**Kick-off: crop-monitoring robot arm for tomato houses**

A national agricultural research administration is tendering for robots that inspect tomato plants row by row, because its staff can't check every truss. We will bid a six-axis collaborative arm with a camera and gripper head, on a deck for the buyer's pipe-rail trolley.

- **Volume:** 200 a year.
- **Work:** reach 850 mm, payload 5 kg at the tool flange with the head included, joint speed 180°/s, repeatability ±0.1 mm. It serves the rows on both sides from one stop, and holds stalks 4 to 15 mm thick.
- **Mass:** arm alone 25 kg at most, for a two-person lift; 40 kg with head and deck.
- **Surroundings:** 0 to 50 °C, humid, hosed down: IP66.
- **Safety:** growers work beside it. ISO 10218-1 applies; it stops on contact and holds its pose when power fails.
- **Tool face:** ISO 9409-1-50-4-M6, for the buyer's other tools.
- **Trolley:** the deck's bay is 584 x 906 mm. It has M8 threads at the corners of a 520 x 840 mm rectangle, and six M4 threads along each side at 130 mm pitch, 15 mm above the deck's seats. At its centre, a pad for the arm lies 12 mm below those seats, with four M10 clearance holes on a 164 mm square.
- **Supply from below:** 48 V DC fused at 20 A, with CAN; 24 V at 2 A and USB for the head. Ordinary work should take about 200 W.
- **Service:** the tender scores repair on site. A joint's motor and gear must come out without taking the arm apart.
- **Cost:** works cost below €12,000 complete.

We mill, turn, grind, weld, cut and fold sheet, print and assemble in house. Regular suppliers cover castings, forgings, mouldings, extrusions, rubber, circuit boards, coatings, and standard drives and bearings.

The designer's answer:

## What a full stretch asks of the shoulder

The worst pose is stretched out level, with the whole 5 kg at the fingertips. These lie up to about √(110.7² + 328.7²) = 347 mm from wrist 1, so 425 + 392 + 347 = 1,164 mm from the shoulder: 5 × 9.81 × 1.164 = 57 N m. I estimate the links at another 70 N m, so the shoulder holds about 127 N m. At 180°/s a joint turns at 30 rpm.

## Layout

| Choice | Taken | Rejected, and why |
|---|---|---|
| Links | Side by side, 148.4 mm apart | In one plane: the forearm would meet the upper arm when folding. Offset, the 86 and 70 mm tubes pass with 70 mm between them |
| Joint sizes | Two, three joints of each | One large size: about 2.6 kg more per wrist joint puts the 22 kg arm near 30 kg, over the 25 kg limit |
| Gearing | Strain wave, 100:1 | Planetary with 3′ backlash: 0.8 mm of play at 928 mm, against ±0.1 mm |
| Deck | 2 mm sheet over a local 12 mm plate | 6 mm sheet throughout: about 25 kg, and 48 kg in all |

The links of 425 and 392 mm and the wrist offset of 110.7 mm bring the last axis out to 928 mm.

## Large and small drives

| | Base, shoulder, elbow | Three wrists |
|---|---|---|
| Motor, lasting | 2 N m | 0.42 N m |
| At the joint, × 100 × 0.7 | 140 N m | 29 N m |
| Gear, repeated peak | 204 N m | 54 N m |
| Worst static load | 127 N m | about 20 N m |
| Crossed roller bearing | 60 x 90 x 13 | 40 x 65 x 10 |

The wrist's load is 5 kg at 347 mm from wrist 1, 17 N m, plus its own links. The shoulder motor gives 1.8 of its 2 N m at full stretch. That pose also exceeds the gear's rated 87 N m, though not its 140 N m limit of mean torque, so the controller folds the arm before any long wait. Only 77 N m is left for acceleration.

The housing seats the output bearing directly. A spacer piloted in the same housing centres both gear and motor. The rear shaft bearing takes the gear's thrust; the front one floats on a wave washer.

## Holding the pose without power

A friction brake's coil would have to hold off the full clamping force. I use a spring-driven pin instead, which needs a 2 W coil and drops between six teeth on a ring. The ring, lined on both faces, can slip on its hub, so the pin doesn't stop the rotor dead: 135 N × 0.35 × 2 × 24 mm = 2.3 N m, or about 230 N m at the joint, well above 127. Each clutch is checked at 2.1 to 2.5 N m. The price is play: up to 60° at the motor, 0.6° at the joint.

## Links that are bonded, not cast long

Each of the two long links is a drawn tube with turned collars, bonded in a jig that holds both joint faces. A long casting would need a new pattern for every arm length. The upper tube, 86 x 3 mm, has a section modulus of 15,700 mm³. If the shoulder's brake slips at 250 N m, its plain wall sees 16 MPa. A cross pin in each of the five seats clocks the joint and backs up the glue.

## Materials and processes at 200 a year

| Pieces | Material | Process and what it asks |
|---|---|---|
| Housings, foot, elbow | Aluminium A356 | Cast, then machined at the seats; walls 4 to 8 mm |
| Caps | ASA | Moulded; 2° draft |
| Tubes, collars | 6061-T6 | Drawn tube cut to length; turned |
| Tool flange, motor carriers, gear spacers, rear plates | 6061-T6 | Turned, then drilled; carriers and rear plates also milled |
| Output flanges, cable tubes | Steel C45 | Turned; the tubes ground where seal and bush run |
| Motor shafts | 42CrMo4 | Turned, seats ground |
| Brake rings, pressure plates | Spring steel | Laser cut |
| Head plate | 6061-T6 | Milled from flat bar |
| Box, gripper seat, hood, fingers | PA12 | Sintered powder; no tooling |
| Deck; backing plate | Stainless 304; S235 | Laser cut; the deck also folded |

The cost aim settles the housings. Milled from solid, a large one starts as a 5.8 kg block. Die-casting tools would have only 600 pieces a year of each size to pay for them. Casting with machined seats lies between.

Gears, motors, bearings, encoders, solenoids, connectors, gripper and camera are bought.

## Keeping the hose out

A rubber band covers each turning seam. The cap squeezes a foam gasket from 1.5 to 1 mm, and moulded stops set that squeeze. O-rings seal the screwed collars and the sole. The head's box is open underneath, so a hose can reach in and the water drains out again. The hub inside is therefore potted, and bought to IP66 with its plugs.

## A head for stalks

The bought gripper moves each jaw 10 mm. Between the upper fingertips the gap runs from 0.6 to 20.6 mm. With the full 100 N at one tip, 72 mm from its root section of about 19 x 19.7 mm, PA12 sees 6 MPa. A lower finger is slimmer: the same force at its tip, 60 mm from a root of 10.5 x 11.5 mm, gives 28 MPa. Its fatigue and creep at that stress must be worked out before release, or the root thickened. The depth camera sits above in a hood. Dowels bring the gripper's seat back to its place after service.

## Cables

Two power wires and a bus pair run from board to board through the hollow joints. A slow tube, fixed to each output, shields them from the 3,000 rpm shaft. Its lined bore is 18 mm in the large joints and 8.5 mm in the wrist; the strands side by side take 7.2 mm. The power wires are 2.5 mm² throughout, so one 20 A fuse protects them all.

The head has its own outer cable, which slides in three clips and has a loop behind the wrist. USB thus stays out of the joints, but the loop allows only one turn each way, shared by base and wrists.

## Assembly and service

1. Bond and pin the links, and screw each empty housing to its link or to a finished joint.
2. Fit the output flange and its bearing from the mouth.
3. From the cap's side fit spacer, gear and cable tube, then the motor as a tested unit, with the gear's wave generator on its shaft.
4. Add solenoid, board, gasket and cap.
5. Bolt the lower arm to the deck, then add elbow, forearm, wrists and head.

The elbow's screws are reached through twelve 8 mm holes in its back, closed with bungs. For repair, four cap screws open a joint, and motor and gear come out the same way. The brake comes out with them, and on the trolley the links beyond would drop, with up to 127 N m at the shoulder. So two people first lay the whole arm down:

1. Fold it as far as its joints still run, and switch it off. Take off any tool heavier than this head.
2. Unplug the arm's cable at the foot and the head's at the trolley.
3. One holds the links while the other takes out the four foot bolts.
4. Lay the arm, 23.1 kg with its head, on its side, with the joint's cap free and padding under every link. Shoulder, elbow and wrist 1 then turn about upright axes, and nothing can drop.

The foot's two dowels bring the arm back to its place.

## Check against the brief

The model below doesn't yet have the safety-rated travel limits and contact stop, a gripper and camera sealed to IP66, or the head's waterproof bag. Gripper, camera and bag hold up only the head's release, the limits and the stop that of the whole arm.

| Target | Verdict |
|---|---|
| Reach 850 mm | Met: 928 mm |
| Payload 5 kg | Not shown: 127 of 140 N m leaves 9%, on estimated link weights. These must be summed from the model, and the motor's lasting torque worked out for a closed joint at 50 °C. At full stretch the controller starts the arm gently |
| 180°/s | To be tested; the large motors are rated for the 3,000 rpm that it takes |
| ±0.1 mm | To be tested |
| Both rows from one stop | Met: the base turns 360° each way, within the head cable's shared turn |
| Stalks 4 to 15 mm | Met: 0.6 to 20.6 mm |
| 25 kg; 40 kg | Met by estimate: 22 kg; 35.3 kg |
| 0 to 50 °C, humid; 200 W | To be tested |
| IP66 | Arm to be tested. Head missed: gripper and camera aren't sealed, so the head must be covered before hosing, with a waterproof bag that is supplied with the arm and tied behind the tool flange. The bag isn't in the model yet. Gripper and camera, with their plugs, must be bought to IP66. The printed pieces that hold these two must be redrawn to their sizes, and the cost may rise |
| ISO 10218-1, stop on contact | Not met until the travel limits and the stop on contact are safety-rated. That stop, sensed from motor current, and the rest are also to be tested |
| Holds without power | Open: from rest it holds, but only after shoulder, elbow and wrist 1 sink by up to 0.6° each, together about 24 mm at the fingertips. The buyer must be asked whether that will do; if not, the brake rings need more teeth. From full speed, to be tested |
| Tool face | Met: four M6 on a 50 mm circle, 63 mm pilot, 31.5 mm recess, 6 mm pin hole |
| Trolley and supply | Met: the deck is 582 x 904 mm and the plate 12 mm thick, with holes at the trolley's 520 x 840 mm, 130 mm and 164 mm spacings. The foot takes 48 V and CAN, the head's cable 24 V and USB |
| Repair on site | Met by the layout: two people lay the arm down whole, and motor and gear come out from the cap's side |
| €12,000 | Not costed; pieces and hours must be priced before the bid. Two joint sizes, castings, printed head parts and no torque sensors serve it |

Two more trade-offs remain. The joints have no hard stops, so travel depends on software. With this head fitted, the controller also bars the part of wrist 2's turn in which the head would hit wrist 1. Since growers stand within reach, all these limits must be safety-rated functions that cut the drives' power, and the stop on contact must be safety-rated as well; whether one encoder read head per joint is enough for that has to be worked out.

design.py (build123d, millimetres) builds the pieces and their assembly, and ends with product, the parts list, where each made piece names the folder of its shop programs. Its other words: bodies: what moves as one, the first standing still; joins: how the copies of a body hold; joints: a tree, each at 0 in the pose drawn; stops: copies that meet at the end of a range; couples: gears, screws, belts and cables; cables: drawn only; order: each copy with the way it comes from, and how far; show: about six seconds of the product at work; stands: false if it is held, hung or bolted down; mounted: what a wall, door or bench holds; part_of: the larger machine; yearly: how many are made in a year; spec: the ratings, loads, sizes and flows of such a product; drives: what moves each axis; tools: tool points with their payload; tolerances: datums, sizes and fits that matter, by piece. Part 1 of 3:

FILE: design.py
"""Greenhouse monitoring robot: a six-axis collaborative arm of 850 mm and 5 kg, with a camera and gripper head, on a trolley deck."""
import functools
import math
from collections import namedtuple

from build123d import *


Screws = namedtuple("Screws", "m length count pcd start")  # a screw circle: thread, length, number, diameter, first angle
Bearing = namedtuple("Bearing", "bore od width")
Disc = namedtuple("Disc", "bore od thickness cone")  # a disc spring, and the height of its cone as fitted
Solenoid = namedtuple("Solenoid", "length width height pin ear_x ear_y")
SnapRing = namedtuple("SnapRing", "shaft groove od thickness")
Seal = namedtuple("Seal", "cord width depth")  # an O-ring and its groove
CLEAR = {2: 2.4, 2.5: 2.9, 3: 3.4, 4: 4.5, 5: 5.5, 6: 6.6, 8: 9}
PITCH = {2: 0.4, 2.5: 0.45, 3: 0.5, 4: 0.7, 5: 0.8, 6: 1, 8: 1.25, 10: 1.5}
HEAD = {2: (3.8, 1.5), 2.5: (4.5, 2), 3: (5.5, 2.5), 4: (7, 3), 5: (8.5, 4), 6: (10, 5), 8: (13, 6)}  # ISO 4762: head, key
LEAD, SEAT_LEAD, NIP = 0.5, 0.3, 0.1  # lead-in chamfers; the gap that lets a clamp ring squeeze its bearing
SLIP, SLIDE, BOND, SEAT = 0.04, 0.1, 0.06, 0.015  # on diameter: bored pilots, milled ones, bonded seats, bearing journals
GEAR_FIT, BUSH_PLAY = 0.01, 0.08  # on diameter: the pilots that centre a gear, and the cable tube in its bush
TUBE_BOND, DOWEL_GRIP = 0.3, 0.02  # on diameter: glue room on tubes as drawn, and how far a tight dowel's hole is reamed under size
UP = (Align.CENTER, Align.CENTER, Align.MIN)

# Links, from axis to axis
SHOULDER_HEIGHT, SHOULDER_OFFSET, UPPER_ARM, FOREARM, WRIST_OFFSET, FLANGE_OFFSET = 169.2, 148.4, 425, 392, 110.7, 96.7
BASE_TURN, UPPER_LEAN, FORE_LEAN, WRIST_LEAN, WRIST_TURN = 0.5, 77.5, -65, 13, 92
LIMITS = (360, 360, 165, 360, 360, 360)  # each way; the controller keeps the arm off its foot and the deck, and the head off the arm


class Large:
    """Joints 1 to 3. z runs from the output face toward the cap; the side port looks along -x."""
    name = "Large"
    r, barrel, wall, blend, neck = 60, 76, 5, 66, 6  # outer radius, output face to the port's axis, wall, inner bend, seat of the band
    port = SHOULDER_OFFSET - barrel
    slant, rim_bulge = 13, 0.62  # the cap's parting crosses the axis this far above the port's; the fullness of its outline
    cap_wall, crown_at, crown_tilt, crown_r, crown_bevel, crown_dome = 2.5, (5.5, 50), 12.5, 52, 5.5, 4.5
    cap_m, cap_screws = 3, ((57, 26, 3, 10), (-46, 40, 18, 25))  # down the slant, across, height of the seat, length
    # The drive inside
    roller, roller_z = Bearing(60, 90, 13), 9
    flange_d, flange_shoulder, port_grip, dowel = 82, 66, 8.5, 4
    port_screws = Screws(4, 16, 12, 72, 15)
    ring_d, ring_t, ring_screws = 110, 4, Screws(4, 12, 8, 100, 22.5)
    web_z, web_bore, seat_z = 23, 68, 34
    retainer_m, retainer_pitch, retainer_t, retainer_spigot = 54, 1, 2, 4
    gear_d, gear_w, gear_z, cup_d, cup_z, boss_d, boss_bore, boss_t = 85, 10, 46.5, 63.5, 24.5, 48, 26, 4
    gear_screws, cup_screws = Screws(4, 30, 12, 75, 15), Screws(6, 16, 10, 36, 0)
    mount_d, mount_z, mount_t, mount_m, mount_screw, mount_pcd = 99, 63.5, 4, 3, 10, 93
    tube_d, tube_bore, tube_flange_t = 22, 19, 3
    ball, seal, bush = Bearing(30, 42, 7), Bearing(30, 37, 4), Bearing(22, 25, 8)
    shaft_bore, cam_bore, abutment, press = 24, 28, 33, 0.05
    stator_d, stator_bore, rotor_bore, stack_z, stack, winding, stator_rim, overhang = 76, 56, 44, 72, 26, 4.5, 2, 0
    carrier_d, carrier_end, plate_top, fence_d = 87, 105.5, 109, 72
    keeper_d, keeper_z, keeper_screws = 55, 99, Screws(2.5, 6, 3, 49, 0)
    post_m, post_h, post_pcd, post_stud = 3, 10, 81.5, 10
    post_angles = (40, 98, 262, 320)  # uneven, so that plate and board fit one way only
    brake_d, brake_t, tooth_flank, lining_bore, pressure_t, solenoid = 59, 1.5, 13, 44, 0.8, Solenoid(18, 14, 10, 5, 8, 10)
    hub_t, hub_flats, track, out_track = 1.5, 33, (36, 43), 33
    disc, snap_ring = Disc(35.5, 51.5, 0.6, 0.3), SnapRing(35, 34, 38.4, 0.8)  # 135 N on two linings: each clutch is checked to slip at 2.1 to 2.5 N m
    board_d, board_flat, lead = 88, 38, 2


class Wrist:
    """Joints 4 to 6, laid out like the large ones."""
    name = "Wrist"
    r, barrel, wall, blend, neck = 39, 58, 4, 48, 4
    port = WRIST_OFFSET - barrel
    slant, rim_bulge = -2, 0.73
    cap_wall, crown_at, crown_tilt, crown_r, crown_bevel, crown_dome = 2, (1.5, 37), 11, 36.5, 4, 3.5
    cap_m, cap_screws = 2.5, ((43, 18.5, 3, 8), (-38, 21, 20, 25))
    # The drive inside
    roller, roller_z = Bearing(40, 65, 10), 6
    flange_d, flange_shoulder, port_grip, dowel = 58, 45, 7, 3
    port_screws = Screws(3, 12, 8, 50, 22.5)
    ring_d, ring_t, ring_screws = 74.6, 3, Screws(2.5, 8, 8, 70, 22.5)
    web_z, web_bore, seat_z = 17, 48, 25.5
    retainer_m, retainer_pitch, retainer_t, retainer_spigot = 36, 0.75, 1.5, 3
    gear_d, gear_w, gear_z, cup_d, cup_z, boss_d, boss_bore, boss_t = 60, 6.5, 38, 43.2, 18, 32, 16, 3
    gear_screws, cup_screws = Screws(3, 25, 12, 54, 15), Screws(4, 12, 8, 24, 0)
    mount_d, mount_z, mount_t, mount_m, mount_screw, mount_pcd = 68, 50, 3, 2, 8, 64.2
    tube_d, tube_bore, tube_flange_t = 12, 9.5, 2.5
    ball, seal, bush = Bearing(17, 26, 5), Bearing(17, 23, 3), Bearing(12, 14, 6)
    shaft_bore, cam_bore, abutment, press = 13, 16, 19.5, 0.04
    stator_d, stator_bore, rotor_bore, stack_z, stack, winding, stator_rim, overhang = 50, 35, 26, 56.5, 14, 4, 1.6, 1
    carrier_d, carrier_end, plate_top, fence_d = 60, 77.5, 81, 48
    keeper_d, keeper_z, keeper_screws = 36, 72.5, Screws(2, 6, 3, 32, 0)
    post_m, post_h, post_pcd, post_stud = 2.5, 8, 55, 8
    post_angles = (40, 105, 255, 320)
    brake_d, brake_t, tooth_flank, lining_bore, pressure_t, solenoid = 40, 1, 15, 27, 0.5, Solenoid(16, 12, 8, 4, 5.5, 9)
    hub_t, hub_flats, track, out_track = 1, 19, (25, 31), 22
    disc, snap_ring = Disc(20.4, 31.7, 0.35, 0.2), SnapRing(20, 19.3, 22.6, 0.6)  # 47 N on two linings: each clutch is checked to slip at 0.45 to 0.54 N m
    board_d, board_flat, lead = 61, 27, 1.4


FRONT, BAND_T, PILOT, LIP, BACK_CUT = 1, 1.5, 3, 2, 4  # a housing's mouth, the band over the seam, pilots and their lips, back faces
BAND_LIP, BAND_STRETCH = 0.3, 0.01  # how far the mouth presses the band's lip back; the band's stretch on its seat
CAP_DRAFT, CAP_TAIL = 2, 4.5  # the tail that runs from a short screw's recess toward the crown, in screw diameters
CAP_WASHER = 0.5
MARK_W, MARK_L, MARK_DEPTH = 2, 4, 0.4  # the zero marks beside the large bands
GASKET_FREE, GASKET_T, GASKET_W, GASKET_EYE, GASKET_HOLE, CAP_STOP = 1.5, 1, 3.2, 2, 2.4, 2.2  # foam, free and squeezed; its holes and the cap's stops, over the thread
RETAINER_PLAY, THREAD_RELIEF, SPANNER_NOTCH, CUP_ROOM, WASHER_ROOM = 0.4, 1.5, 4, 2.5, 1
BOARD_T, BOARD_SCREW = 1.6, 6
GEAR_DOWEL, MOUNT_ANGLES, MOUNT_RELIEF = (3, 20), (32.5, 97.5, -32.5, -97.5), (113, 16)  # the relief's first angle and its cutter
MOUNT_DOWEL, MOUNT_DOWEL_ANGLE, KEEPER_T, BEARING_LIP = (2, 6), 65, 3, 2.4
SPRING_PIN_WALL, SPRING_PIN_SLOT = 0.4, 0.2  # the motor's dowel is a slotted pin, which grips its hole
TEETH, TOOTH_H, LINING_T, BRAKE_PLAY, FENCE_GAP = 6, 3.5, 0.5, 0.3, 0.8  # pin brake
PIN_STROKE, PLUNGER_L, SOLENOID_SINK, SLOT_CORNER, EAR_T = 3, 5, 1.5, 3.5, 1
ENCODER_STEP, ENCODER_SCREW = 0.8, 2  # the output ring's shoulder on the cable tube, and the thread and length of its set screw
READ_HEAD, BUS_PLUG, MOTOR_PLUG, BRAKE_PLUG, LEAD_PLUG = (7.5, 7, 1.5), (11, 13, 5), (7, 10, 4.5), (5, 5, 3.4), (4, 10, 4.5)
LEAD_NOTCH = 10  # the way of the motor's leads through the carrier's wall


def polar(d, angles):
    """The places (x, y) at these angles on a circle."""
    return [(d / 2 * math.cos(math.radians(a)), d / 2 * math.sin(math.radians(a))) for a in angles]


for m in (Large, Wrist):  # the levels that follow from the sizes above
    m.roller_end = m.roller_z + m.roller.width
    m.journal_end = m.roller_end - m.retainer_spigot
    m.tube_flange_z = m.cup_z + m.boss_t
    m.gear_end = m.gear_z + m.gear_w
    m.cam_z = (m.gear_z + 0.3, m.gear_end - 0.3)
    m.mouth = m.ring_d + 0.6
    m.recess = m.gear_screws.pcd + 2 * m.gear_screws.m
    m.back_face = m.port_screws.pcd + m.port_screws.m + 4
    m.carrier_z = m.gear_end + m.gear_screws.m + 0.5
    m.seal_z = m.gear_end + 0.5
    m.tube_seal, m.tube_seal_z = Bearing(m.tube_d - BUSH_PLAY, m.cam_bore, m.seal.width), m.gear_z - m.seal.width
    m.front_ball_z = m.seal_z + m.seal.width + 0.5
    m.stack_end = m.stack_z + m.stack
    m.rotor_z = (m.stack_z - m.overhang, m.stack_end + m.overhang)
    m.lead_z = m.stack_end + m.winding - 1.5
    m.notch_z = m.lead_z - 1.5
    m.rear_ball_z = m.plate_top - LIP - m.ball.width
    m.keeper_end = m.keeper_z + KEEPER_T
    m.keeper_seat = m.keeper_z + 0.2 + m.keeper_screws.length
    m.board_z = m.plate_top + m.post_h
    m.shaft_end = m.board_z - 3.5
    m.encoder_z, m.encoder_screw_z, m.tube_end = m.shaft_end + 0.5, m.board_z - 0.7, m.board_z + 1.2
    m.encoder_hub = m.tube_d - ENCODER_STEP + 2 * ENCODER_SCREW
    m.clutch_d, m.hub_face = m.brake_d - 2 * TOOTH_H, m.shaft_end - m.hub_t
    m.brake_end = m.hub_face - LINING_T
    m.brake_z = m.brake_end - m.brake_t
    m.pressure_z = m.brake_z - LINING_T - m.pressure_t
    m.disc_z = m.pressure_z - m.disc.thickness - m.disc.cone
    m.board_top = m.board_z + BOARD_T
    m.board_bore = m.tube_d + 4
    m.solenoid_x, m.solenoid_z = -m.brake_d / 2 - 1, m.plate_top - SOLENOID_SINK
    m.motor_pads_x = m.brake_d / 2 + 2.8
    m.motor_plug_x = m.motor_pads_x + 2
    m.posts, m.mount_spots, m.mount_dowel = polar(m.post_pcd, m.post_angles), polar(m.mount_pcd, MOUNT_ANGLES), polar(m.mount_pcd, [MOUNT_DOWEL_ANGLE])
    m.gear_dowel = [(-m.gear_screws.pcd / 2, 0)]
    m.ears = [(m.solenoid_x - m.solenoid.ear_x, side * m.solenoid.ear_y) for side in (1, -1)]
    m.port_face = Plane((-m.port, 0, m.barrel), x_dir=(0, 0, 1), z_dir=(-1, 0, 0))
    m.parting = Plane((m.slant / 2, 0, m.barrel + m.slant / 2), x_dir=(1, 0, -1), z_dir=(1, 0, 1))
    m.rim = ((m.r - m.slant / 2) * math.sqrt(2), math.sqrt(m.r ** 2 - max(m.slant, 0) ** 2 / 2))
    m.board_notch = (m.board_z + BOARD_T / 2 - m.barrel + m.cap_screws[1][0] * math.sqrt(2), m.cap_screws[1][1], 2 * m.cap_m + 1.5)
    m.read_head_x = m.out_track / 2 + 1
    m.tube_plug = (0, m.board_bore / 2 + 3 + BUS_PLUG[0] / 2)
    m.port_plug = (6.5 - m.board_d / 2 + BUS_PLUG[0] / 2, -7)
    m.brake_plug = (2 - m.board_d / 2 + BRAKE_PLUG[0] / 2, 4)

# Foot, with its connector
FOOT_D, FOOT_RIM, FOOT_CONE, FOOT_WALL, FOOT_SOLE, FOOT_BLEND = 173, 16, 61, 7, 144, 25
FOOT_H = SHOULDER_HEIGHT - Large.barrel
FOOT_BOLTS, POCKET_D, POCKET_Z = Screws(8, 30, 4, 144, 45), 21, 18
FOOT_DOWEL, FOOT_DOWEL_X, FOOT_DOWEL_HOLE, SOCKET_DEPTH, SOCKET_THREAD = 6, 81, (6.1, 10), 32, 9
SOLE_SEAL, SOLE_SEAL_D, SOLE_SEAL_LOBE, SOCKET_GASKET = Seal(2.5, 3, 2), 151, 11, (1, 0.8)  # the gasket free and squeezed
BOSS_Y, BOSS_W, BOSS_H, BOSS_ROOT_Y, BOSS_ROOT_W, BOSS_ROOT_H = -87, 38, 43, -52, 56, 65
SOCKET_Z, SOCKET_W, SOCKET_T, SOCKET_PITCH, SOCKET_BORE, PLUG_LENGTH = 25, 33, 3, 26, 22, 66

# Tubes and collars
UPPER_TUBE_D, FORE_TUBE_D, TUBE_WALL = 86, 70, 3
COLLAR_H, COLLAR_RIM, COLLAR_FLOOR, COLLAR_BORE = 36, 4, 10, 56
WRIST_COLLAR_H, WRIST_COLLAR_RIM, WRIST_COLLAR_FLOOR, WRIST_COLLAR_BORE = 30, 3, 7, 38
COLLAR_SEAL, UPPER_SEAL_D, WRIST_SEAL_D = Seal(1.5, 2, 1.15), 101.5, 59.5
ELBOW_PORT, ELBOW_BORE, ELBOW_CORE, ELBOW_SEAT, ELBOW_COLLAR_H = 67, 108, 104, 16, 36
ELBOW_ACCESS, ELBOW_BUNG = 8, 4  # the holes through which a driver reaches the elbow's screws, and the length of their bungs
# Each link is bonded in a jig that holds its two joint faces; a cross pin clocks and secures each of the five seats.
LINK_PIN, LINK_PIN_Z, ELBOW_COLLAR_PIN_Z = (6, 8), 18, 21
UPPER_SPAN = UPPER_ARM - 2 * Large.port
FORE_SPAN = FOREARM - ELBOW_PORT - Wrist.port
UPPER_TUBE_END, FORE_TUBE_END = UPPER_SPAN - COLLAR_FLOOR, FORE_SPAN - WRIST_COLLAR_RIM

# Tool flange, to ISO 9409-1-50-4-M6
TOOL_H = FLANGE_OFFSET - Wrist.barrel
TOOL_SCREWS, TOOL_PILOT, TOOL_PILOT_H, TOOL_RECESS, TOOL_RECESS_H, TOOL_PIN = Screws(6, 12, 4, 50, 45), 63, 6.5, 31.5, 6, 6
TOOL_THREAD, TOOL_PIN_DEPTH, TOOL_COUNTERBORE, TOOL_SOCKET_M, TOOL_SPOT_FACE = 13, 8, 6, 8, 12
TOOL_ROOM, TOOL_BOARD_D, TOOL_POST_X, TOOL_SOCKET_Z, TOOL_SOCKET_SEAT, TOOL_PLUG_X = 20, 38, 14.5, 16, 37, -14
TOOL_PAD, TOOL_PAD_X = (18, 22, 9), -2.5

# Deck
DECK_W, DECK_L, DECK_T, DECK_RIM, DECK_BEND = 582, 904, 2, 24, 2
SLOT_Y, SLOT_L, SLOT_W = -195, 124, 52
DECK_BOLTS = [(x * 260, y * 420) for x in (1, -1) for y in (1, -1)]
RIM_SCREW_Y, RIM_SCREW_Z = [-325 + 130 * k for k in range(6)], 15
BACKING_W, BACKING_T, BACKING_HOLE, FRAME_M, FRAME_BOLTS = 200, 12, 100, 10, [(x * 82, y * 82) for x in (1, -1) for y in (1, -1)]
DECK_Z = BACKING_T + DECK_T

# Head: x across, y up, z forward from the flange's face
PLATE_R, PLATE_T, PLATE_SKIRT = 46, 10, -66
PLATE_COUNTERBORE, PLATE_SEAT, PLATE_SPIGOT = 11, 3.5, (TOOL_RECESS - GEAR_FIT, 5)  # the spigot enters the recess of ISO 9409-1
PLATE_PIN_DEPTH = 6.5  # blind, so that it shuts the flange's dowel in
BOX_X, BOX_Y, BOX_END, BOX_WALL, BOX_WINDOW = 42, (-83, -24), 45, 2.5, ((-30, 13), (18, 40))
BOX_SCREWS = [(x * 36, y) for x in (1, -1) for y in (-30, -77)]
BOX_INLET, HUB, HUB_AT = (-66, 27, 14, 9.5), (40, 36, 28), (-6, -53)  # the cables' hole in the right wall, and the hub inside
CRADLE_X, CRADLE_Y, CRADLE_END, CRADLE_FOOT, CRADLE_RIB = 28, (-55, 16), 60, (86, 32, 10), 6
CRADLE_SCREWS = [(x * 38, y) for x in (1, -1) for y in (-10, 3)]
CRADLE_DOWELS, HOOD_DOWELS, HEAD_DOWEL, HEAD_DOWEL_DEPTH = [(38, 11), (-38, 11)], [(14, 8), (-14, 8)], (3, 12), 7
CRADLE_PIPS, CRADLE_PIP = [(12.5, -54), (-12.5, -54)], (5, 6)
GRIPPER_X, GRIPPER_Y, GUIDE_X, GUIDE_Y, GUIDE_Z = 24, (-47, -1), 28, (-49, -23), (110, 125)
GRIPPER_SCREWS = [(x * 15, y) for x in (1, -1) for y in (-9, -39)]
GRIPPER_PLUG_AT, GRIPPER_PLUG_L, PLUG_NUT, PLUG_NECK = (-44, -11, 102), 33, (7, 21), 7
JAW_X, JAW_Y, JAW_END, JAW_STROKE = (0.5, 27), (-42, -30), 135, 10
PINION_D, RACK_Z = 6, (111, 116)
JAW_SCREWS, SLEEVE_D = [(12, -39.2), (12, -32.8)], 5
KNUCKLE_X, KNUCKLE_Y, KNUCKLE_END = (8, 28), (-44, -13), 160
KNUCKLE_POCKET, KNUCKLE_SEAT, KNUCKLE_PLATE_T, THROUGH_SCREW = (19, -28), 153, 1.5, [(18.5, 147.5)]
LOWER_TIP, UPPER_TIP, UPPER_ROOT = ((1.5, 12), (-23, -14.5), 220), ((0.3, 20), (-13, -3), 232), (35, 6, 127)
FINGER_SCREWS, FINGER_KEY = [(20, 141), (20, 154)], (12.5, 2.5)  # x and z; x and height of the ridge between the tiers
HOOD, HOOD_AT, HOOD_END, CAMERA, CAMERA_PITCH = (80, 26, 24), (-12, 21), 120, (72, 18, 19), 45
HOOD_SCREWS = [(6.5, 8), (-6.5, 8)]
HEAD_CABLE, CAMERA_LEAD, GRIPPER_LEAD, LEAD_SLEEVE = 6, 3.5, 4.5, (7, 12)
HEAD_CABLE_Z, CAMERA_LEAD_Z = 22, 34  # where they enter the box
CLIP_W, CLIP_H, HUB_PLUG, HUB_SOCKET = 12, 5, (9, 8), (6, 5)


def half_section(*corners):
    """Half section of a round piece through corners (diameter, z). A third number chamfers that corner or, if negative, rounds it."""
    with BuildSketch(Plane.XZ) as section:
        with BuildLine():
            Polyline([(c[0] / 2, c[1]) for c in corners], close=True)
        make_face()
        for d, z, size in (c for c in corners if len(c) == 3):
            corner = section.vertices().sort_by_distance((d / 2, z, 0))[0]
            if size > 0:
                chamfer(corner, size)
            else:
                fillet(corner, -size)
    return section.sketch


def spots(screws):
    """The places (x, y) of a screw circle."""
    return polar(screws.pcd, [screws.start + 360 * k / screws.count for k in range(screws.count)])


def radial(d, z, angle=0):
    """The plane that touches a diameter at this height and angle, and looks outward."""
    return Plane(Rot(0, 0, angle) * Pos(d / 2, 0, z) * Plane.YZ.location)


def holes(places, d, z0, z1, plane=Plane.XY):
    """Cuts holes from z0 to z1 above a plane into the part that is being built."""
    with Locations(plane), Locations([(x, y, min(z0, z1)) for x, y in places]):
        Cylinder(d / 2, abs(z1 - z0), align=UP, mode=Mode.SUBTRACT)


def block(x, y, z, mode=Mode.ADD):
    """Adds or cuts a block between two values on each axis."""
    with Locations((sum(x) / 2, sum(y) / 2, sum(z) / 2)):
        Box(abs(x[1] - x[0]), abs(y[1] - y[0]), abs(z[1] - z[0]), mode=mode)


def ring(bore, od, z0, z1, edge=0):
    with BuildPart() as part:
        with BuildSketch(Plane.XY.offset(z0)):
            Circle(od / 2)
            Circle(bore / 2, mode=Mode.SUBTRACT)
        extrude(amount=z1 - z0)
        if edge:
            chamfer(part.edges().filter_by(GeomType.CIRCLE).group_by(SortBy.RADIUS)[-1], edge)
    return part.part


def dowel_spot(m):
    return [(m.port_screws.pcd / 2, 0)]


def thread_depth(m, engaged):
    """Depth of a blind tapped hole in which a screw of size m engages so far."""
    return engaged + math.ceil(8 * PITCH[m]) / 2


@functools.cache
def bend_body(r, centre, start, port, blend):
    """A right-angled bend of radius r from z = start to x = -port: a ball at the outer corner, a ring at the inner one, flat cheeks between."""
    bend_z = centre - blend
    with BuildPart() as body:
        with BuildSketch(Plane.XZ):
            with BuildLine():
                Polyline((0, bend_z), (0, centre), (-blend, centre))
                RadiusArc((-blend, centre), (0, bend_z), blend)
            make_face()
        extrude(amount=r, both=True)
        with BuildSketch(Plane.XY.offset(bend_z)):
            Circle(r)
            split(bisect_by=Plane.YZ, keep=Keep.BOTTOM)
        revolve(axis=Axis((-blend, 0, bend_z), (0, -1, 0)), revolution_arc=90)
        for plane in (Plane.XY.offset(bend_z), Plane((0, 0, centre), x_dir=(0, 0, 1), z_dir=(-1, 0, 0))):
            with BuildSketch(plane):
                Circle(r)
                split(bisect_by=Plane.YZ)
            extrude(amount=blend)
        with BuildSketch(Plane.XY.offset(centre)):
            Circle(r)
            split(bisect_by=Plane.YZ)
        revolve(axis=Axis((0, 0, centre), (0, -1, 0)), revolution_arc=90)
        with Locations((0, 0, start)):
            Cylinder(r, bend_z - start, align=UP, rotation=(0, 0, 90))
        with Locations(Plane((-blend, 0, centre), x_dir=(0, 1, 0), z_dir=(-1, 0, 0))):
            Cylinder(r, port - blend, align=UP)
    return body.part


# ---------------------------------------------------------------- housings, caps, seals


ZERO_MARK = [(Large.r + MARK_W / 2 - MARK_DEPTH, 0)]


def cap_spots(m):
    return [(s, side * y) for s, y, *_ in m.cap_screws for side in (1, -1)]


@functools.cache
def housing_room(m):
    """The cast hollow behind the gear's web, less the four bosses of the cap screws"""
    with BuildPart() as room:
        add(bend_body(m.r - m.wall, m.barrel, FRONT, m.port, m.blend))
        split(bisect_by=Plane.XY.offset(m.seat_z + LIP))
        split(bisect_by=Plane.YZ.offset(m.port_grip + 1.5 - m.port))
        fillet(room.faces().filter_by(Plane.XY).edges() + room.faces().filter_by(Plane.YZ).edges(), 3)
        for s, y in cap_spots(m):
            reach = m.cap_m + 2
            with BuildSketch(m.parting.offset(5)):
                with Locations((s, y + math.copysign(15, y))):
                    SlotCenterToCenter(30, 2 * reach, rotation=90)
                if s > 0:
                    with Locations((s + 15, y + math.copysign(15, y))):
                        Rectangle(30, 30 + 2 * reach)
            extrude(amount=-5 - (8 if s > 0 else 4) * m.cap_m, mode=Mode.SUBTRACT)
        with Locations((0, 0, m.seat_z + LIP)):  # the way of the gear and motor
            Cylinder(m.carrier_d / 2 + 0.8, m.barrel + m.r, align=UP)
        with Locations((0, 0, m.gear_z - 4)):
            Cylinder(m.mount_d / 2 + 0.8, m.mount_z - m.gear_z, align=UP)
    return room.part


def housing_bores(m):
    """Mouth, seat of the crossed roller bearing, room for its inner ring, web and seat of the gear spacer."""
    return half_section((0, 0), (m.mouth, 0), (m.mouth, m.roller_z + NIP), (m.roller.od, m.roller_z + NIP, SEAT_LEAD), (m.roller.od, m.roller_end), (m.recess, m.roller_end),
                        (m.recess, m.web_z), (m.web_bore, m.web_z), (m.web_bore, m.seat_z, SEAT_LEAD), (m.gear_d, m.seat_z), (m.gear_d, m.seat_z + BACK_CUT), (0, m.seat_z + BACK_CUT))


def port_cuts(m, face):
    """What a face gets that is screwed to an output flange: the band's seat, pilot bore, dowel hole, screw circle and the back face under the heads."""
    seat, deep = 2 * (m.r - BAND_T), -m.port_grip - BACK_CUT
    revolve(face * half_section((seat, 1), (seat, -m.neck), (seat + 10, -m.neck), (seat + 10, 1)), Axis(face.origin, face.z_dir), mode=Mode.SUBTRACT)
    revolve(face * half_section((0, 0), (m.roller.bore + 2 * LEAD, 0), (m.roller.bore, -LEAD), (m.roller.bore, deep), (0, deep)), Axis(face.origin, face.z_dir), mode=Mode.SUBTRACT)
    holes(spots(m.port_screws), CLEAR[m.port_screws.m], 0, deep, face)
    holes([(0, 0)], m.back_face, -m.port_grip, deep, face)
    holes(dowel_spot(m), m.dowel + SLIDE, 0, deep, face)


def ring_thread(m):
    return thread_depth(m.ring_screws.m, m.ring_screws.length - m.ring_t)


def cap_thread(m):
    return thread_depth(m.cap_m, m.cap_screws[0][3] - m.cap_screws[0][2])


def make_housing(m):
    with BuildPart() as part:
        add(bend_body(m.r, m.barrel, FRONT, m.port, m.blend))
        split(bisect_by=m.parting, keep=Keep.BOTTOM)
        add(housing_room(m), mode=Mode.SUBTRACT)
        revolve(housing_bores(m), Axis.Z, mode=Mode.SUBTRACT)
        port_cuts(m, m.port_face)
        holes(spots(m.ring_screws), m.ring_screws.m, m.roller_z, m.roller_z + ring_thread(m))
        holes(spots(m.gear_screws), m.gear_screws.m, m.web_z, m.seat_z)
        holes(m.gear_dowel, GEAR_DOWEL[0] + SLIDE, m.web_z, m.seat_z)
        holes(cap_spots(m), m.cap_m, 0, -cap_thread(m), m.parting)
        if m is Large:
            holes(ZERO_MARK, MARK_W, FRONT, FRONT + MARK_L)
    return part.part


def rim_area(m, a, b):
    """The section that the parting cuts through the bend, as four conics, brought to half length a and half width b."""
    with BuildSketch(mode=Mode.PRIVATE) as area:
        with BuildLine():
            for start, end in (((a, 0), (0, b)), ((0, b), (-a, 0)), ((-a, 0), (0, -b)), ((0, -b), (a, 0))):
                Bezier(start, Vector(start) + end, end, weights=[1, m.rim_bulge, 1])
        make_face()
    return area.sketch


@functools.cache
def cap_body(m, inset=0):
    """A cap's outside or, with an inset, its hollow, standing on the parting: a tapered barrel under a slanted, bevelled dome."""
    crown = Plane(m.parting.location.inverse() * Pos(m.crown_at[0], 0, m.barrel + m.crown_at[1]) * Rot(0, m.crown_tilt, 0))
    middle, a, b = -0.15 * inset, m.rim[0] - 1.25 * inset, m.rim[1] - inset
    dome = ((m.crown_r - m.crown_bevel) ** 2 + m.crown_dome ** 2) / (2 * m.crown_dome)
    lean = 1.6 * m.r * math.tan(math.radians(CAP_DRAFT))
    with BuildPart() as body:
        for z, r in ((15, m.crown_r - 15), (0, m.crown_r)):
            with BuildSketch(crown.offset(z - 0.4 * inset)):
                Circle(r - inset)
        for z in (GASKET_T + 0.7, -1):
            with BuildSketch(Plane((middle, 0, z))):
                Ellipse(a + 0.3, b + 0.3)
        loft(ruled=True)
        for z, less in ((0 if inset else GASKET_T, 0), (1.6 * m.r, lean)):
            with BuildSketch(Plane((middle, 0, z))):
                add(rim_area(m, a - less, b - less))
        loft(ruled=True, mode=Mode.INTERSECT)
        with Locations(crown.offset(m.crown_bevel + m.crown_dome - dome)):
            Sphere(dome - inset, rotation=(90, 0, -90), mode=Mode.INTERSECT)
    return body.part


def cap_recesses(m):
    """For each screw of a cap: its place, the height of its seat, and the diameter of its recess at the seat and 40 above."""
    for s, y, seat, _ in m.cap_screws:
        d = HEAD[m.cap_m][0] + (1.2 if s > 0 else 0.7)
        yield from ((Pos(s, side * y), seat, d, d + (6 if s > 0 else 1.6)) for side in (1, -1))


@functools.cache
def cap_hollow(m):
    """A cap's inside, round its four screw bosses."""
    with BuildPart() as hollow:
        add(cap_body(m, m.cap_wall))
        for place, seat, d, mouth in cap_recesses(m):
            revolve(place * half_section((0, -1), (d + 2, -1), (mouth + 2.6, seat + 40), (0, seat + 40)), Axis.Z.located(place), mode=Mode.SUBTRACT)
            if seat > 5:  # a web ties each tall boss to the wall
                with BuildSketch(Plane.XY.offset(-1)), Locations(place * Rot(0, 0, math.copysign(125, place.position.Y))):
                    Rectangle(15, d, align=(Align.MIN, Align.CENTER))
                extrude(amount=seat + 20, taper=-1, mode=Mode.SUBTRACT)
    return hollow.part


@functools.cache
def cap_pockets(m):
    """The four recesses of a cap's screws, with their holes."""
    shank = CLEAR[m.cap_m]
    with BuildPart() as pockets:
        for place, seat, d, mouth in cap_recesses(m):
            revolve(place * half_section((0, 0), (shank, 0), (shank + seat / 45, seat), (d, seat), (mouth, seat + 40), (0, seat + 40)), Axis.Z.located(place))
        s, y, *_ = m.cap_screws[0]
        outside = math.sqrt(m.r ** 2 - y ** 2)  # where a short screw's axis leaves the barrel
        level, length, wide = m.barrel + outside - s * math.sqrt(2), CAP_TAIL * m.cap_m, 1.5 * m.cap_m
        lift = wide - 0.6 * m.cap_wall
        for side in (1, -1):
            barrel = m.parting.location.inverse() * Rot(0, 0, side * math.degrees(math.asin(y / m.r)))
            with Locations(barrel * Plane((m.r + lift, 0, level), z_dir=(0.8 - lift, 0, length)).location):
                Cone(wide, 0, length, align=UP)
    return pockets.part


def cap_stops(m):
    """They pass through the gasket, and set its squeeze"""
    with BuildPart() as stops:
        with Locations(cap_spots(m)):
            Cone((m.cap_m + CAP_STOP) / 2 - 0.05, (m.cap_m + CAP_STOP) / 2, GASKET_T, align=UP)
    return stops.part


def make_cap(m):
    with BuildPart() as part:
        add(cap_body(m))
        add(cap_hollow(m), mode=Mode.SUBTRACT)
        add(cap_stops(m))
        add(cap_pockets(m), mode=Mode.SUBTRACT)
    return part.part


def make_gasket(m):
    """Closed-cell foam, drawn free; the cap squeezes it by a third"""
    with BuildPart() as part:
        with BuildSketch(mode=Mode.PRIVATE) as opening:
            add(rim_area(m, m.rim[0] - GASKET_W, m.rim[1] - GASKET_W))
            with Locations([(s, y + math.copysign(10, y)) for s, y in cap_spots(m)]):
                SlotCenterToCenter(20, m.cap_m + GASKET_HOLE + 2 * GASKET_EYE, rotation=90, mode=Mode.SUBTRACT)
        with BuildSketch():
            add(rim_area(m, *m.rim))
            add(opening.sketch, mode=Mode.SUBTRACT)
            with Locations(cap_spots(m)):
                Circle((m.cap_m + GASKET_HOLE) / 2, mode=Mode.SUBTRACT)
        extrude(amount=GASKET_FREE)
    return part.part


def make_band(m):
    """Drawn free: it is stretched on its seat, and its greased lip runs on the housing's mouth."""
    bore, od, tip = round(2 * (m.r - BAND_T) * (1 - BAND_STRETCH), 1), 2 * m.r + 0.2, FRONT + BAND_LIP
    with BuildPart() as part:
        revolve(half_section((bore, -m.neck), (od, -m.neck), (od, 0.5), (od - 0.8, tip), (od - 2, tip), (bore, 0)), Axis.Z)
    return part.part


def make_collar_seal(d):
    """Drawn free, on the floor of its groove."""
    with BuildPart() as part:
        Torus(d / 2, COLLAR_SEAL.cord / 2)
    return part.part


def collar_groove(d):
    add(ring(d - COLLAR_SEAL.width, d + COLLAR_SEAL.width, 0, COLLAR_SEAL.depth), mode=Mode.SUBTRACT)


# ---------------------------------------------------------------- foot, links, flange


@functools.cache
def foot_body(stock=0):
    """The foot's outside; as cast, stock lies on the sole, the top, the bolts' seats and the connector's face."""
    neck = 2 * Large.r
    with BuildPart() as body:
        revolve(half_section((0, -stock), (FOOT_D + stock / 20, -stock), (FOOT_D - FOOT_RIM / 20, FOOT_RIM, -3), (neck + 0.6, FOOT_CONE, -FOOT_BLEND),
                             (neck - 0.7, FOOT_H + stock), (0, FOOT_H + stock)), Axis.Z)
        for y, w, h, lean in ((BOSS_ROOT_Y, BOSS_ROOT_W, BOSS_ROOT_H, 0), (BOSS_Y - 1.5 * stock, BOSS_W - stock / 2, BOSS_H - 0.6 * stock, 0.75 * stock)):
            with BuildSketch(Plane.XZ.offset(-y).rotated((-lean, 0, 0))) as boss:
                Polygon((-w / 2 - 1, -stock), (w / 2 + 1, -stock), (w / 2 - 1, h), (1 - w / 2, h), align=None)
                fillet(boss.vertices().group_by(Axis.Y)[-1], 3)
        loft(ruled=True)
        with BuildSketch(Plane.XY.offset(POCKET_Z + stock)):
            with PolarLocations(FOOT_BOLTS.pcd / 2 + 10, FOOT_BOLTS.count, FOOT_BOLTS.start):
                SlotCenterToCenter(20, POCKET_D)
        extrude(amount=FOOT_CONE, taper=-1, mode=Mode.SUBTRACT)
    return body.part


@functools.cache
def foot_hollow():
    """The foot's cast hollow, round the bosses of its bolts"""
    inside, ceiling = 2 * (Large.r - FOOT_WALL), FOOT_H - Large.port_grip - 1.5
    with BuildPart() as hollow:
        revolve(half_section((0, -3), (FOOT_SOLE, -3), (FOOT_SOLE, 2.5, -3), (FOOT_SOLE + 9, 7, -3), (FOOT_SOLE + 9, 17, -10), (inside, FOOT_CONE - 2, -10),
                             (inside - 2, ceiling, -4), (0, ceiling)), Axis.Z)
        with BuildSketch(Plane.XY.offset(-3)):
            with PolarLocations(FOOT_BOLTS.pcd / 2 + 10, FOOT_BOLTS.count, FOOT_BOLTS.start):
                SlotCenterToCenter(20, POCKET_D + 10)
        extrude(amount=FOOT_CONE + 3, taper=-1, mode=Mode.SUBTRACT)
        with Locations(SOCKET_FACE.offset(-40)):
            Cylinder(SOCKET_BORE / 2 - 2, 37, align=UP)
    return hollow.part


SOCKET_FACE = Plane((0, BOSS_Y, SOCKET_Z), x_dir=(1, 0, 0), z_dir=(0, -1, 0))
SOCKET_SPOTS = [(x * SOCKET_PITCH / 2, y * SOCKET_PITCH / 2) for x in (1, -1) for y in (1, -1)]
FOOT_MARK = radial(2 * Large.r - 4 * MARK_DEPTH, FOOT_H - Large.neck, -90)
FOOT_DOWELS = [(FOOT_DOWEL_X, 0), (-FOOT_DOWEL_X, 0)]


def sole_seal_area(grow=0):
    """What the sole's O-ring runs round: it passes inside the four bolts"""
    with BuildSketch() as area:
        Circle(SOLE_SEAL_D / 2 + grow)
        with Locations(spots(FOOT_BOLTS)):
            Circle(SOLE_SEAL_LOBE - grow, mode=Mode.SUBTRACT)
        fillet([v for v in area.vertices() if abs(v.Y) > 1 and math.hypot(v.X, v.Y) > FOOT_BOLTS.pcd / 2], 8 + grow)
    return area.sketch


def make_sole_seal():
    """Drawn free, as laid in its groove."""
    line = sole_seal_area().wire().moved(Pos(0, 0, SOLE_SEAL.depth - SOLE_SEAL.cord / 2))
    with BuildPart() as part:
        with BuildSketch(Plane(line @ 0, z_dir=line % 0)):
            Circle(SOLE_SEAL.cord / 2)
        sweep(path=line)
    return part.part


def make_foot():
    with BuildPart() as part:
        add(foot_body())
        add(foot_hollow(), mode=Mode.SUBTRACT)
        extrude(sole_seal_area(SOLE_SEAL.width / 2) - sole_seal_area(-SOLE_SEAL.width / 2), SOLE_SEAL.depth, dir=(0, 0, 1), mode=Mode.SUBTRACT)
        port_cuts(Large, Plane.XY.offset(FOOT_H))
        holes(spots(FOOT_BOLTS), CLEAR[FOOT_BOLTS.m], 0, POCKET_Z)
        holes(FOOT_DOWELS, *FOOT_DOWEL_HOLE, 0)
        holes([(0, 0)], SOCKET_BORE, 0, -SOCKET_DEPTH, SOCKET_FACE)
        holes(SOCKET_SPOTS, 3, 0, -SOCKET_THREAD, SOCKET_FACE)
        with BuildSketch(FOOT_MARK):
            SlotOverall(2 * MARK_L, MARK_W, rotation=90)
        extrude(amount=2, mode=Mode.SUBTRACT)
    return part.part


UPPER_PIN, WRIST_PIN = radial(UPPER_TUBE_D, LINK_PIN_Z, 90), radial(FORE_TUBE_D, LINK_PIN_Z)
FORE_PIN, ELBOW_PIN = radial(FORE_TUBE_D, ELBOW_COLLAR_PIN_Z, 90), radial(ELBOW_BORE, -ELBOW_SEAT / 2)
UPPER_TUBE_PINS = [UPPER_PIN, radial(UPPER_TUBE_D, UPPER_SPAN - LINK_PIN_Z, -90)]
FORE_TUBE_PINS = [FORE_PIN, radial(FORE_TUBE_D, FORE_SPAN - LINK_PIN_Z)]


def pin_holes(seats, fit):
    """The holes of the links' cross pins, tight in the collars"""
    for seat in seats:
        holes([(0, 0)], LINK_PIN[0] + fit, -8, 15, seat)


def upper_collar_section():
    rim, skirt, socket = 2 * Large.r + 0.6, 2 * (Large.r - BAND_T) + SLIDE, UPPER_TUBE_D + TUBE_BOND
    return half_section((COLLAR_BORE, 0, LEAD), (skirt, 0), (skirt, 0.2 - Large.neck, 0.3), (rim, 0.2 - Large.neck), (rim, COLLAR_RIM, -3), (UPPER_TUBE_D + 4, COLLAR_H - 11, -20),
                        (UPPER_TUBE_D + 2, COLLAR_H), (socket, COLLAR_H, 0.3), (socket, COLLAR_FLOOR), (COLLAR_BORE, COLLAR_FLOOR, LEAD))


def make_upper_collar():
    with BuildPart() as part:
        revolve(upper_collar_section(), Axis.Z)
        holes(spots(Large.port_screws), Large.port_screws.m, 0, COLLAR_FLOOR)
        holes(dowel_spot(Large), Large.dowel - DOWEL_GRIP, 0, COLLAR_FLOOR)
        collar_groove(UPPER_SEAL_D)
        pin_holes([UPPER_PIN], -DOWEL_GRIP)
    return part.part


def elbow_collar_section():
    rim, socket = 2 * Large.r, FORE_TUBE_D + TUBE_BOND
    return half_section((ELBOW_BORE - 10, 0.5 - ELBOW_SEAT), (ELBOW_BORE - 2 * BOND, 0.5 - ELBOW_SEAT, LEAD), (ELBOW_BORE - 2 * BOND, 0), (rim, 0), (rim, COLLAR_RIM, -3),
                        (FORE_TUBE_D + 4, ELBOW_COLLAR_H - 9, -12), (FORE_TUBE_D + 2, ELBOW_COLLAR_H), (socket, ELBOW_COLLAR_H, 0.3), (socket, COLLAR_FLOOR),
                        (FORE_TUBE_D - 8, COLLAR_FLOOR, LEAD), (FORE_TUBE_D - 8, 4, LEAD), (ELBOW_BORE - 10, 4, -3))


def make_elbow_collar():
    with BuildPart() as part:
        revolve(elbow_collar_section(), Axis.Z)
        pin_holes([FORE_PIN, ELBOW_PIN], -DOWEL_GRIP)
    return part.part


def wrist_collar_section():
    rim, skirt, spigot = 2 * Wrist.r, 2 * (Wrist.r - BAND_T) + SLIDE, FORE_TUBE_D - 2 * TUBE_WALL - TUBE_BOND
    return half_section((WRIST_COLLAR_BORE, 0, LEAD), (skirt, 0), (skirt, 0.2 - Wrist.neck, 0.3), (rim, 0.2 - Wrist.neck), (rim, WRIST_COLLAR_RIM, 2), (spigot, WRIST_COLLAR_RIM),
                        (spigot, WRIST_COLLAR_H, LEAD), (spigot - 6, WRIST_COLLAR_H, LEAD), (spigot - 6, WRIST_COLLAR_FLOOR), (WRIST_COLLAR_BORE, WRIST_COLLAR_FLOOR, LEAD))


def make_wrist_collar():
    with BuildPart() as part:
        revolve(wrist_collar_section(), Axis.Z)
        holes(spots(Wrist.port_screws), Wrist.port_screws.m, 0, WRIST_COLLAR_FLOOR)
        holes(dowel_spot(Wrist), Wrist.dowel - DOWEL_GRIP, 0, WRIST_COLLAR_FLOOR)
        collar_groove(WRIST_SEAL_D)
        pin_holes([WRIST_PIN], -DOWEL_GRIP)
    return part.part


def tube_section(d, end):
    return half_section((d - 2 * TUBE_WALL, COLLAR_FLOOR), (d, COLLAR_FLOOR, LEAD), (d, end, LEAD), (d - 2 * TUBE_WALL, end))


def make_upper_tube():
    with BuildPart() as part:
        revolve(tube_section(UPPER_TUBE_D, UPPER_TUBE_END), Axis.Z)
        pin_holes(UPPER_TUBE_PINS, SLIDE)
    return part.part


def make_forearm_tube():
    with BuildPart() as part:
        revolve(tube_section(FORE_TUBE_D, FORE_TUBE_END), Axis.Z)
        pin_holes(FORE_TUBE_PINS, SLIDE)
    return part.part


ELBOW_FACE = Plane((-ELBOW_PORT, 0, Large.port), x_dir=(0, 0, 1), z_dir=(-1, 0, 0))
ELBOW_SOLE = Plane((0, 0, 0), x_dir=(1, 0, 0), z_dir=(0, 0, -1))
ELBOW_PIN_SEAT = Plane(ELBOW_FACE.location * ELBOW_PIN.location)


@functools.cache
def elbow_room():
    """The elbow's cast hollow, over the floor that is screwed to the joint"""
    with BuildPart() as room:
        add(bend_body(ELBOW_CORE / 2, Large.port, 0, ELBOW_PORT + 20, Large.blend))
        split(bisect_by=Plane.XY.offset(Large.port_grip + 1.5))
        fillet(room.faces().sort_by(Axis.Z)[0].edges(), 3)
    return room.part


def elbow_wall(x, y, r, beside):
    """The height of the elbow's outside or hollow, of radius r, so far outward of a screw's axis."""
    return Large.port + math.sqrt(r ** 2 - (math.hypot(max(x, 0), y) + beside) ** 2)


def make_elbow():
    with BuildPart() as part:
        add(bend_body(Large.r, Large.port, 0, ELBOW_PORT, Large.blend))
        add(elbow_room(), mode=Mode.SUBTRACT)
        port_cuts(Large, ELBOW_SOLE)
        holes([(0, 0)], ELBOW_BORE, 0, -ELBOW_SEAT, ELBOW_FACE)
        holes(spots(Large.port_screws), ELBOW_ACCESS, Large.port, Large.port + Large.r)
        pin_holes([ELBOW_PIN_SEAT], SLIDE)
    return part.part


TOOL_SOCKET_FACE = Plane((-TOOL_SOCKET_SEAT, 0, TOOL_SOCKET_Z), x_dir=(0, 0, 1), z_dir=(-1, 0, 0))
TOOL_POSTS = [(0, TOOL_POST_X), (0, -TOOL_POST_X)]


def tool_flange_section():
    m, step = Wrist, TOOL_H - TOOL_PILOT_H
    return half_section((0, TOOL_ROOM), (m.roller.bore, TOOL_ROOM), (m.roller.bore, 0, LEAD), (2 * (m.r - BAND_T), 0, 0.3), (2 * (m.r - BAND_T), m.neck), (2 * m.r, m.neck),
                        (2 * m.r, step, 2), (TOOL_PILOT, step), (TOOL_PILOT, TOOL_H, LEAD), (TOOL_RECESS, TOOL_H, LEAD), (TOOL_RECESS, TOOL_H - TOOL_RECESS_H), (0, TOOL_H - TOOL_RECESS_H))


def make_tool_flange():
    m = Wrist
    with BuildPart() as part:
        revolve(tool_flange_section(), Axis.Z)
        holes(spots(m.port_screws), CLEAR[m.port_screws.m], 0, m.port_grip)
        holes(spots(m.port_screws), TOOL_COUNTERBORE, m.port_grip, TOOL_H)
        holes(dowel_spot(m), m.dowel + SLIDE, 0, 2 * m.dowel)
        holes(spots(TOOL_SCREWS), TOOL_SCREWS.m, TOOL_H - TOOL_THREAD, TOOL_H)
        holes([(TOOL_SCREWS.pcd / 2, 0)], TOOL_PIN, TOOL_H - TOOL_PIN_DEPTH, TOOL_H)
        holes(TOOL_POSTS, m.post_m, TOOL_ROOM, TOOL_ROOM + thread_depth(m.post_m, m.post_stud))
        holes([(0, 0)], TOOL_SOCKET_M, 0, m.roller.bore / 2 - 2 - TOOL_SOCKET_SEAT, TOOL_SOCKET_FACE)
        holes([(0, 0)], TOOL_SPOT_FACE, 0, 5, TOOL_SOCKET_FACE)
    return part.part


def make_deck():
    bend = DECK_BEND + DECK_T
    with BuildPart() as part:
        Box(DECK_W - 2 * bend, DECK_L - 2 * bend, DECK_T, align=UP)
        for plane, across, along in ((Plane.XZ, DECK_W, DECK_L), (Plane.YZ, DECK_L, DECK_W)):
            with BuildSketch(plane):
                with Locations((0, DECK_RIM)):
                    RectangleRounded(across, 2 * DECK_RIM, bend)
                    RectangleRounded(across - 2 * DECK_T, 2 * (DECK_RIM - DECK_T), DECK_BEND, mode=Mode.SUBTRACT)
                Rectangle(across, 2 * DECK_RIM, mode=Mode.INTERSECT)
                Rectangle(across - 2 * bend, 2 * DECK_RIM, mode=Mode.SUBTRACT)
            extrude(amount=along / 2 - bend, both=True)
        with BuildSketch():
            with Locations((0, SLOT_Y)):
                SlotOverall(SLOT_L, SLOT_W)
        extrude(amount=DECK_T, mode=Mode.SUBTRACT)
        holes(spots(FOOT_BOLTS) + DECK_BOLTS, CLEAR[8], 0, DECK_T)
        holes(FOOT_DOWELS, CLEAR[FOOT_DOWEL], 0, DECK_T)
        holes([(y, RIM_SCREW_Z) for y in RIM_SCREW_Y], CLEAR[4], -DECK_W, DECK_W, Plane.YZ)
    return part.part


def make_backing_plate():
    """The nut plate of the foot bolts, under the deck"""
    with BuildPart() as part:
        with BuildSketch():
            RectangleRounded(BACKING_W, BACKING_W, 20)
            Circle(BACKING_HOLE / 2, mode=Mode.SUBTRACT)
        extrude(amount=BACKING_T)
        holes(spots(FOOT_BOLTS), FOOT_BOLTS.m, 0, BACKING_T)
        holes(FOOT_DOWELS, FOOT_DOWEL - DOWEL_GRIP, 0, BACKING_T)
        holes(FRAME_BOLTS, FRAME_M, 0, BACKING_T)  # tapped, for the trolley's frame
    return part.part


# ---------------------------------------------------------------- the made pieces inside a joint


def clamp_ring_section(m):
    front = m.roller_z - m.ring_t
    return half_section((m.flange_d + 1, front, 0.3), (m.ring_d, front), (m.ring_d, m.roller_z, 0.3), (m.flange_d + 1, m.roller_z, 0.3))


def make_clamp_ring(m):
    with BuildPart() as part:
        revolve(clamp_ring_section(m), Axis.Z)
        holes(spots(m.ring_screws), CLEAR[m.ring_screws.m], 0, m.roller_z)
    return part.part


def output_flange_section(m):
    """The bearing's journal and the spigot that centres the flexspline are turned in one chucking."""
    pilot, back, spigot, top = m.roller.bore - SLIP, m.roller_z - 0.5, m.boss_bore - GEAR_FIT, m.tube_flange_z - 1
    return half_section((m.tube_d, 1, 1.5), (m.roller.bore - 7, 1, -1), (m.roller.bore - 7, -PILOT, LEAD), (pilot, -PILOT, LEAD), (pilot, 0), (m.flange_d, 0, LEAD),
                        (m.flange_d, back, LEAD), (m.flange_shoulder, back), (m.flange_shoulder, m.roller_z), (m.roller.bore + SEAT, m.roller_z),
                        (m.roller.bore + SEAT, m.journal_end, LEAD), (m.retainer_m, m.journal_end), (m.retainer_m, m.cup_z, LEAD), (spigot, m.cup_z), (spigot, top, 0.3), (m.tube_d, top, 0.3))


def cup_thread(m):
    return thread_depth(m.cup_screws.m, m.cup_screws.length - m.tube_flange_t - m.boss_t)


def make_output_flange(m):
    with BuildPart() as part:
        revolve(output_flange_section(m), Axis.Z)
        add(ring(m.retainer_m - THREAD_RELIEF, m.roller.bore, m.journal_end, m.journal_end + THREAD_RELIEF), mode=Mode.SUBTRACT)  # the thread's relief
        holes(spots(m.port_screws), m.port_screws.m, 0, m.roller_z)
        holes(dowel_spot(m), m.dowel - DOWEL_GRIP, 0, m.roller_z)
        holes(spots(m.cup_screws), m.cup_screws.m, m.cup_z - cup_thread(m), m.cup_z)
    return part.part


def retainer_section(m, bore):
    spigot, start, top = m.roller.bore - RETAINER_PLAY, m.journal_end + 0.5, m.roller_end + m.retainer_t
    return half_section((bore, start), (spigot, start, LEAD), (spigot, m.roller_end), (m.flange_shoulder, m.roller_end), (m.flange_shoulder, top), (bore, top))


def spanner_notches(m):
    return polar(m.flange_shoulder, (0, 90, 180, 270))


def make_retainer(m):
    """A ring nut, locked with compound. It clamps the bearing's inner ring whatever its width, and carries no torque."""
    with BuildPart() as part:
        revolve(retainer_section(m, m.retainer_m), Axis.Z)
        holes(spanner_notches(m), SPANNER_NOTCH, m.roller_end, m.cup_z)
    return part.part


def cable_tube_section(m, stock=0):
    """Before grinding, stock lies where the seal and the bush run."""
    start, top = m.tube_flange_z - 12, m.tube_flange_z + m.tube_flange_t
    pilot, run, seat = m.tube_d - GEAR_FIT, m.tube_seal.bore + stock, m.tube_d - ENCODER_STEP - GEAR_FIT
    return half_section((m.tube_bore, start, 0.3), (pilot, start, 0.3), (pilot, m.tube_flange_z), (m.boss_d, m.tube_flange_z, LEAD), (m.boss_d, top, 0.3),
                        (run, top, -0.8), (run, m.encoder_z, 0.15), (seat, m.encoder_z), (seat, m.tube_end, 0.3), (m.tube_bore, m.tube_end, 0.3))


def make_cable_tube(m):
    with BuildPart() as part:
        revolve(cable_tube_section(m), Axis.Z)
        holes(spots(m.cup_screws), CLEAR[m.cup_screws.m], m.tube_flange_z, m.tube_flange_z + m.tube_flange_t)
    return part.part

def gear_spacer_section(m):
    """Its pilot sits in the web, which is bored in one set-up with the bearing's seat. One bore centres both circular spline and motor;
    its wall leads the motor's heat past the gear, and both its faces are sealed with a heat-conducting compound."""
    bore, pilot, start = m.cup_d + CUP_ROOM, m.web_bore - GEAR_FIT, m.seat_z - LIP
    return half_section((bore, start), (pilot, start, 0.3), (pilot, m.seat_z), (m.gear_d - 0.4, m.seat_z, 0.3), (m.gear_d - 0.4, m.gear_z - 3), (m.mount_d, m.gear_z - 3, 1),
                        (m.mount_d, m.mount_z), (m.gear_d, m.mount_z, 0.3), (m.gear_d, m.gear_z), (bore, m.gear_z, 0.3))


def mount_thread(m):
    return thread_depth(m.mount_m, m.mount_screw - m.mount_t)


def make_gear_spacer(m):
    with BuildPart() as part:
        revolve(gear_spacer_section(m), Axis.Z)
        holes(spots(m.gear_screws), CLEAR[m.gear_screws.m], m.seat_z, m.gear_z)
        holes(m.gear_dowel, GEAR_DOWEL[0] - DOWEL_GRIP, m.seat_z, m.gear_z)
        holes(m.mount_spots, m.mount_m, m.mount_z - mount_thread(m), m.mount_z)
        holes(m.mount_dowel, MOUNT_DOWEL[0], m.mount_z + LIP - MOUNT_DOWEL[1], m.mount_z)
    return part.part


def motor_carrier_section(m):
    """The front bearing floats in it, on the wave washer."""
    spigot, floor, shoulder, washer_z = m.gear_d - GEAR_FIT, m.stack_z - m.winding - 1, m.stator_d - m.stator_rim, m.front_ball_z - WASHER_ROOM
    return half_section((spigot, m.carrier_z, 0.3), (spigot, m.mount_z), (m.mount_d, m.mount_z), (m.mount_d, m.mount_z + m.mount_t), (m.carrier_d, m.mount_z + m.mount_t),
                        (m.carrier_d, m.carrier_end, 0.3), (m.stator_d + BOND, m.carrier_end, 0.3), (m.stator_d + BOND, m.stack_z), (shoulder, m.stack_z), (shoulder, floor, -1),
                        (m.ball.od, floor, SEAT_LEAD), (m.ball.od, washer_z), (m.seal.od, washer_z), (m.seal.od, m.seal_z, 0.3), (m.cup_d + CUP_ROOM, m.seal_z), (m.cup_d + CUP_ROOM, m.carrier_z))


def post_thread(m):
    return thread_depth(m.post_m, m.post_stud - m.plate_top + m.carrier_end)


def relief_radius(m):
    return (m.carrier_d + MOUNT_RELIEF[1]) / 2 + NIP


def make_motor_carrier(m):
    first, cutter = MOUNT_RELIEF
    with BuildPart() as part:
        revolve(motor_carrier_section(m), Axis.Z)
        with BuildSketch(Plane.XY.offset(m.mount_z)):  # the flange is cut back where it passes the housing's roof
            with BuildLine(mode=Mode.PRIVATE) as way_round:
                CenterArc((0, 0), relief_radius(m), first, 360 - 2 * first)
            SlotArc(way_round.edge(), cutter)
        extrude(amount=m.mount_t, dir=(0, 0, 1), mode=Mode.SUBTRACT)
        holes(m.mount_spots, m.mount_m + 0.2, m.mount_z, m.mount_z + m.mount_t)
        holes(m.mount_dowel, MOUNT_DOWEL[0] + SLIDE, m.mount_z, m.mount_z + m.mount_t)
        holes(m.posts, m.post_m, m.carrier_end - post_thread(m), m.carrier_end)
        block((0, m.carrier_d), (-LEAD_NOTCH / 2, LEAD_NOTCH / 2), (m.notch_z, m.carrier_end), Mode.SUBTRACT)
    return part.part


def motor_shaft_section(m, stock=0):
    """Before grinding, stock lies on the journals and the wave generator's seat."""
    (start, cam_end), cam, journal, seat = m.cam_z, m.cam_bore + m.press + stock, m.ball.bore + SEAT + stock, m.rotor_bore - BOND
    front, (collar, rotor_end), bush_z = m.front_ball_z + m.ball.width, m.rotor_z, m.shaft_end - m.bush.width
    return half_section((m.shaft_bore, start, 0.3), (cam, start, LEAD + stock / 2), (cam, cam_end), (journal - 0.4, cam_end), (journal, cam_end + LEAD), (journal, front), (m.abutment, front),
                        (m.abutment, front + 1), (m.rotor_bore + 3, front + 1), (m.rotor_bore + 3, collar), (seat, collar), (seat, rotor_end, LEAD), (m.abutment, rotor_end),
                        (m.abutment, m.rear_ball_z), (journal, m.rear_ball_z), (journal, m.shaft_end, LEAD + stock / 2), (m.bush.od, m.shaft_end, 0.3), (m.bush.od, bush_z), (m.shaft_bore, bush_z))


def make_motor_shaft(m):
    with BuildPart() as part:
        revolve(motor_shaft_section(m), Axis.Z)
    return part.part


def bearing_keeper_section(m):
    lip, seat = m.ball.od - BEARING_LIP, m.ball.od + SLIDE
    return half_section((lip, m.keeper_z), (m.keeper_d, m.keeper_z), (m.keeper_d, m.keeper_end), (seat, m.keeper_end, SEAT_LEAD), (seat, m.rear_ball_z), (lip, m.rear_ball_z))


def make_bearing_keeper(m):
    """It clamps the rear bearing against the rear plate's lip, so that this bearing takes the wave generator's thrust both ways."""
    with BuildPart() as part:
        revolve(bearing_keeper_section(m), Axis.Z)
        holes(spots(m.keeper_screws), m.keeper_screws.m, m.keeper_z, m.keeper_end)
    return part.part


def rear_plate_section(m):
    """The fence on its back keeps the leads from the brake's teeth."""
    spigot, start, low, lip, fence = m.stator_d + BOND - SLIP, m.keeper_end + NIP, m.carrier_end - 1.5, m.ball.od - BEARING_LIP, m.brake_d + 2 * FENCE_GAP
    return half_section((m.ball.od, start, SEAT_LEAD), (m.keeper_d, start), (m.keeper_d, low), (spigot, low, 0.3), (spigot, m.carrier_end), (m.carrier_d, m.carrier_end),
                        (m.carrier_d, m.plate_top), (m.fence_d, m.plate_top), (m.fence_d, m.brake_end, 0.3), (fence, m.brake_end, 0.3), (fence, m.plate_top),
                        (lip, m.plate_top), (lip, m.plate_top - LIP), (m.ball.od, m.plate_top - LIP))


def make_rear_plate(m):
    with BuildPart() as part:
        revolve(rear_plate_section(m), Axis.Z)
        holes(m.posts, CLEAR[m.post_m], m.carrier_end, m.plate_top)
        holes(m.ears, 2, m.carrier_end, m.plate_top)
        holes(spots(m.keeper_screws), CLEAR[m.keeper_screws.m], m.keeper_end, m.plate_top)
        holes(spots(m.keeper_screws), HEAD[m.keeper_screws.m][0] + 0.4, m.keeper_seat, m.plate_top)
        with BuildSketch(Plane.XY.offset(m.solenoid_z)):  # the solenoid's slot, whose walls take the blow on the pin
            with Locations((m.solenoid_x + SLOT_CORNER, 0)):
                RectangleRounded(30, m.solenoid.width + SLIDE, SLOT_CORNER, align=(Align.MAX, Align.CENTER))
        extrude(amount=m.solenoid.height, mode=Mode.SUBTRACT)
    return part.part


def brake_hub_section(m):
    bore, start, top = m.ball.bore + SEAT - m.press, m.rear_ball_z + m.ball.width, m.shaft_end + 1.2
    return half_section((bore, start, 0.3), (m.abutment, start), (m.snap_ring.shaft, start + LEAD), (m.snap_ring.shaft, m.hub_face), (m.clutch_d, m.hub_face),
                        (m.clutch_d, top, 0.3), (m.track[1] + BOND, top, 0.3), (m.track[1] + BOND, m.shaft_end), (bore, m.shaft_end))


def make_brake_hub(m):
    with BuildPart() as part:
        revolve(brake_hub_section(m), Axis.Z)
        add(make_snap_ring(m, gap=0), mode=Mode.SUBTRACT)
        for side in (1, -1):  # the flats that turn the pressure plate
            block((-m.r, m.r), (side * m.hub_flats / 2, side * m.r), (m.rear_ball_z, m.brake_z), Mode.SUBTRACT)
    return part.part
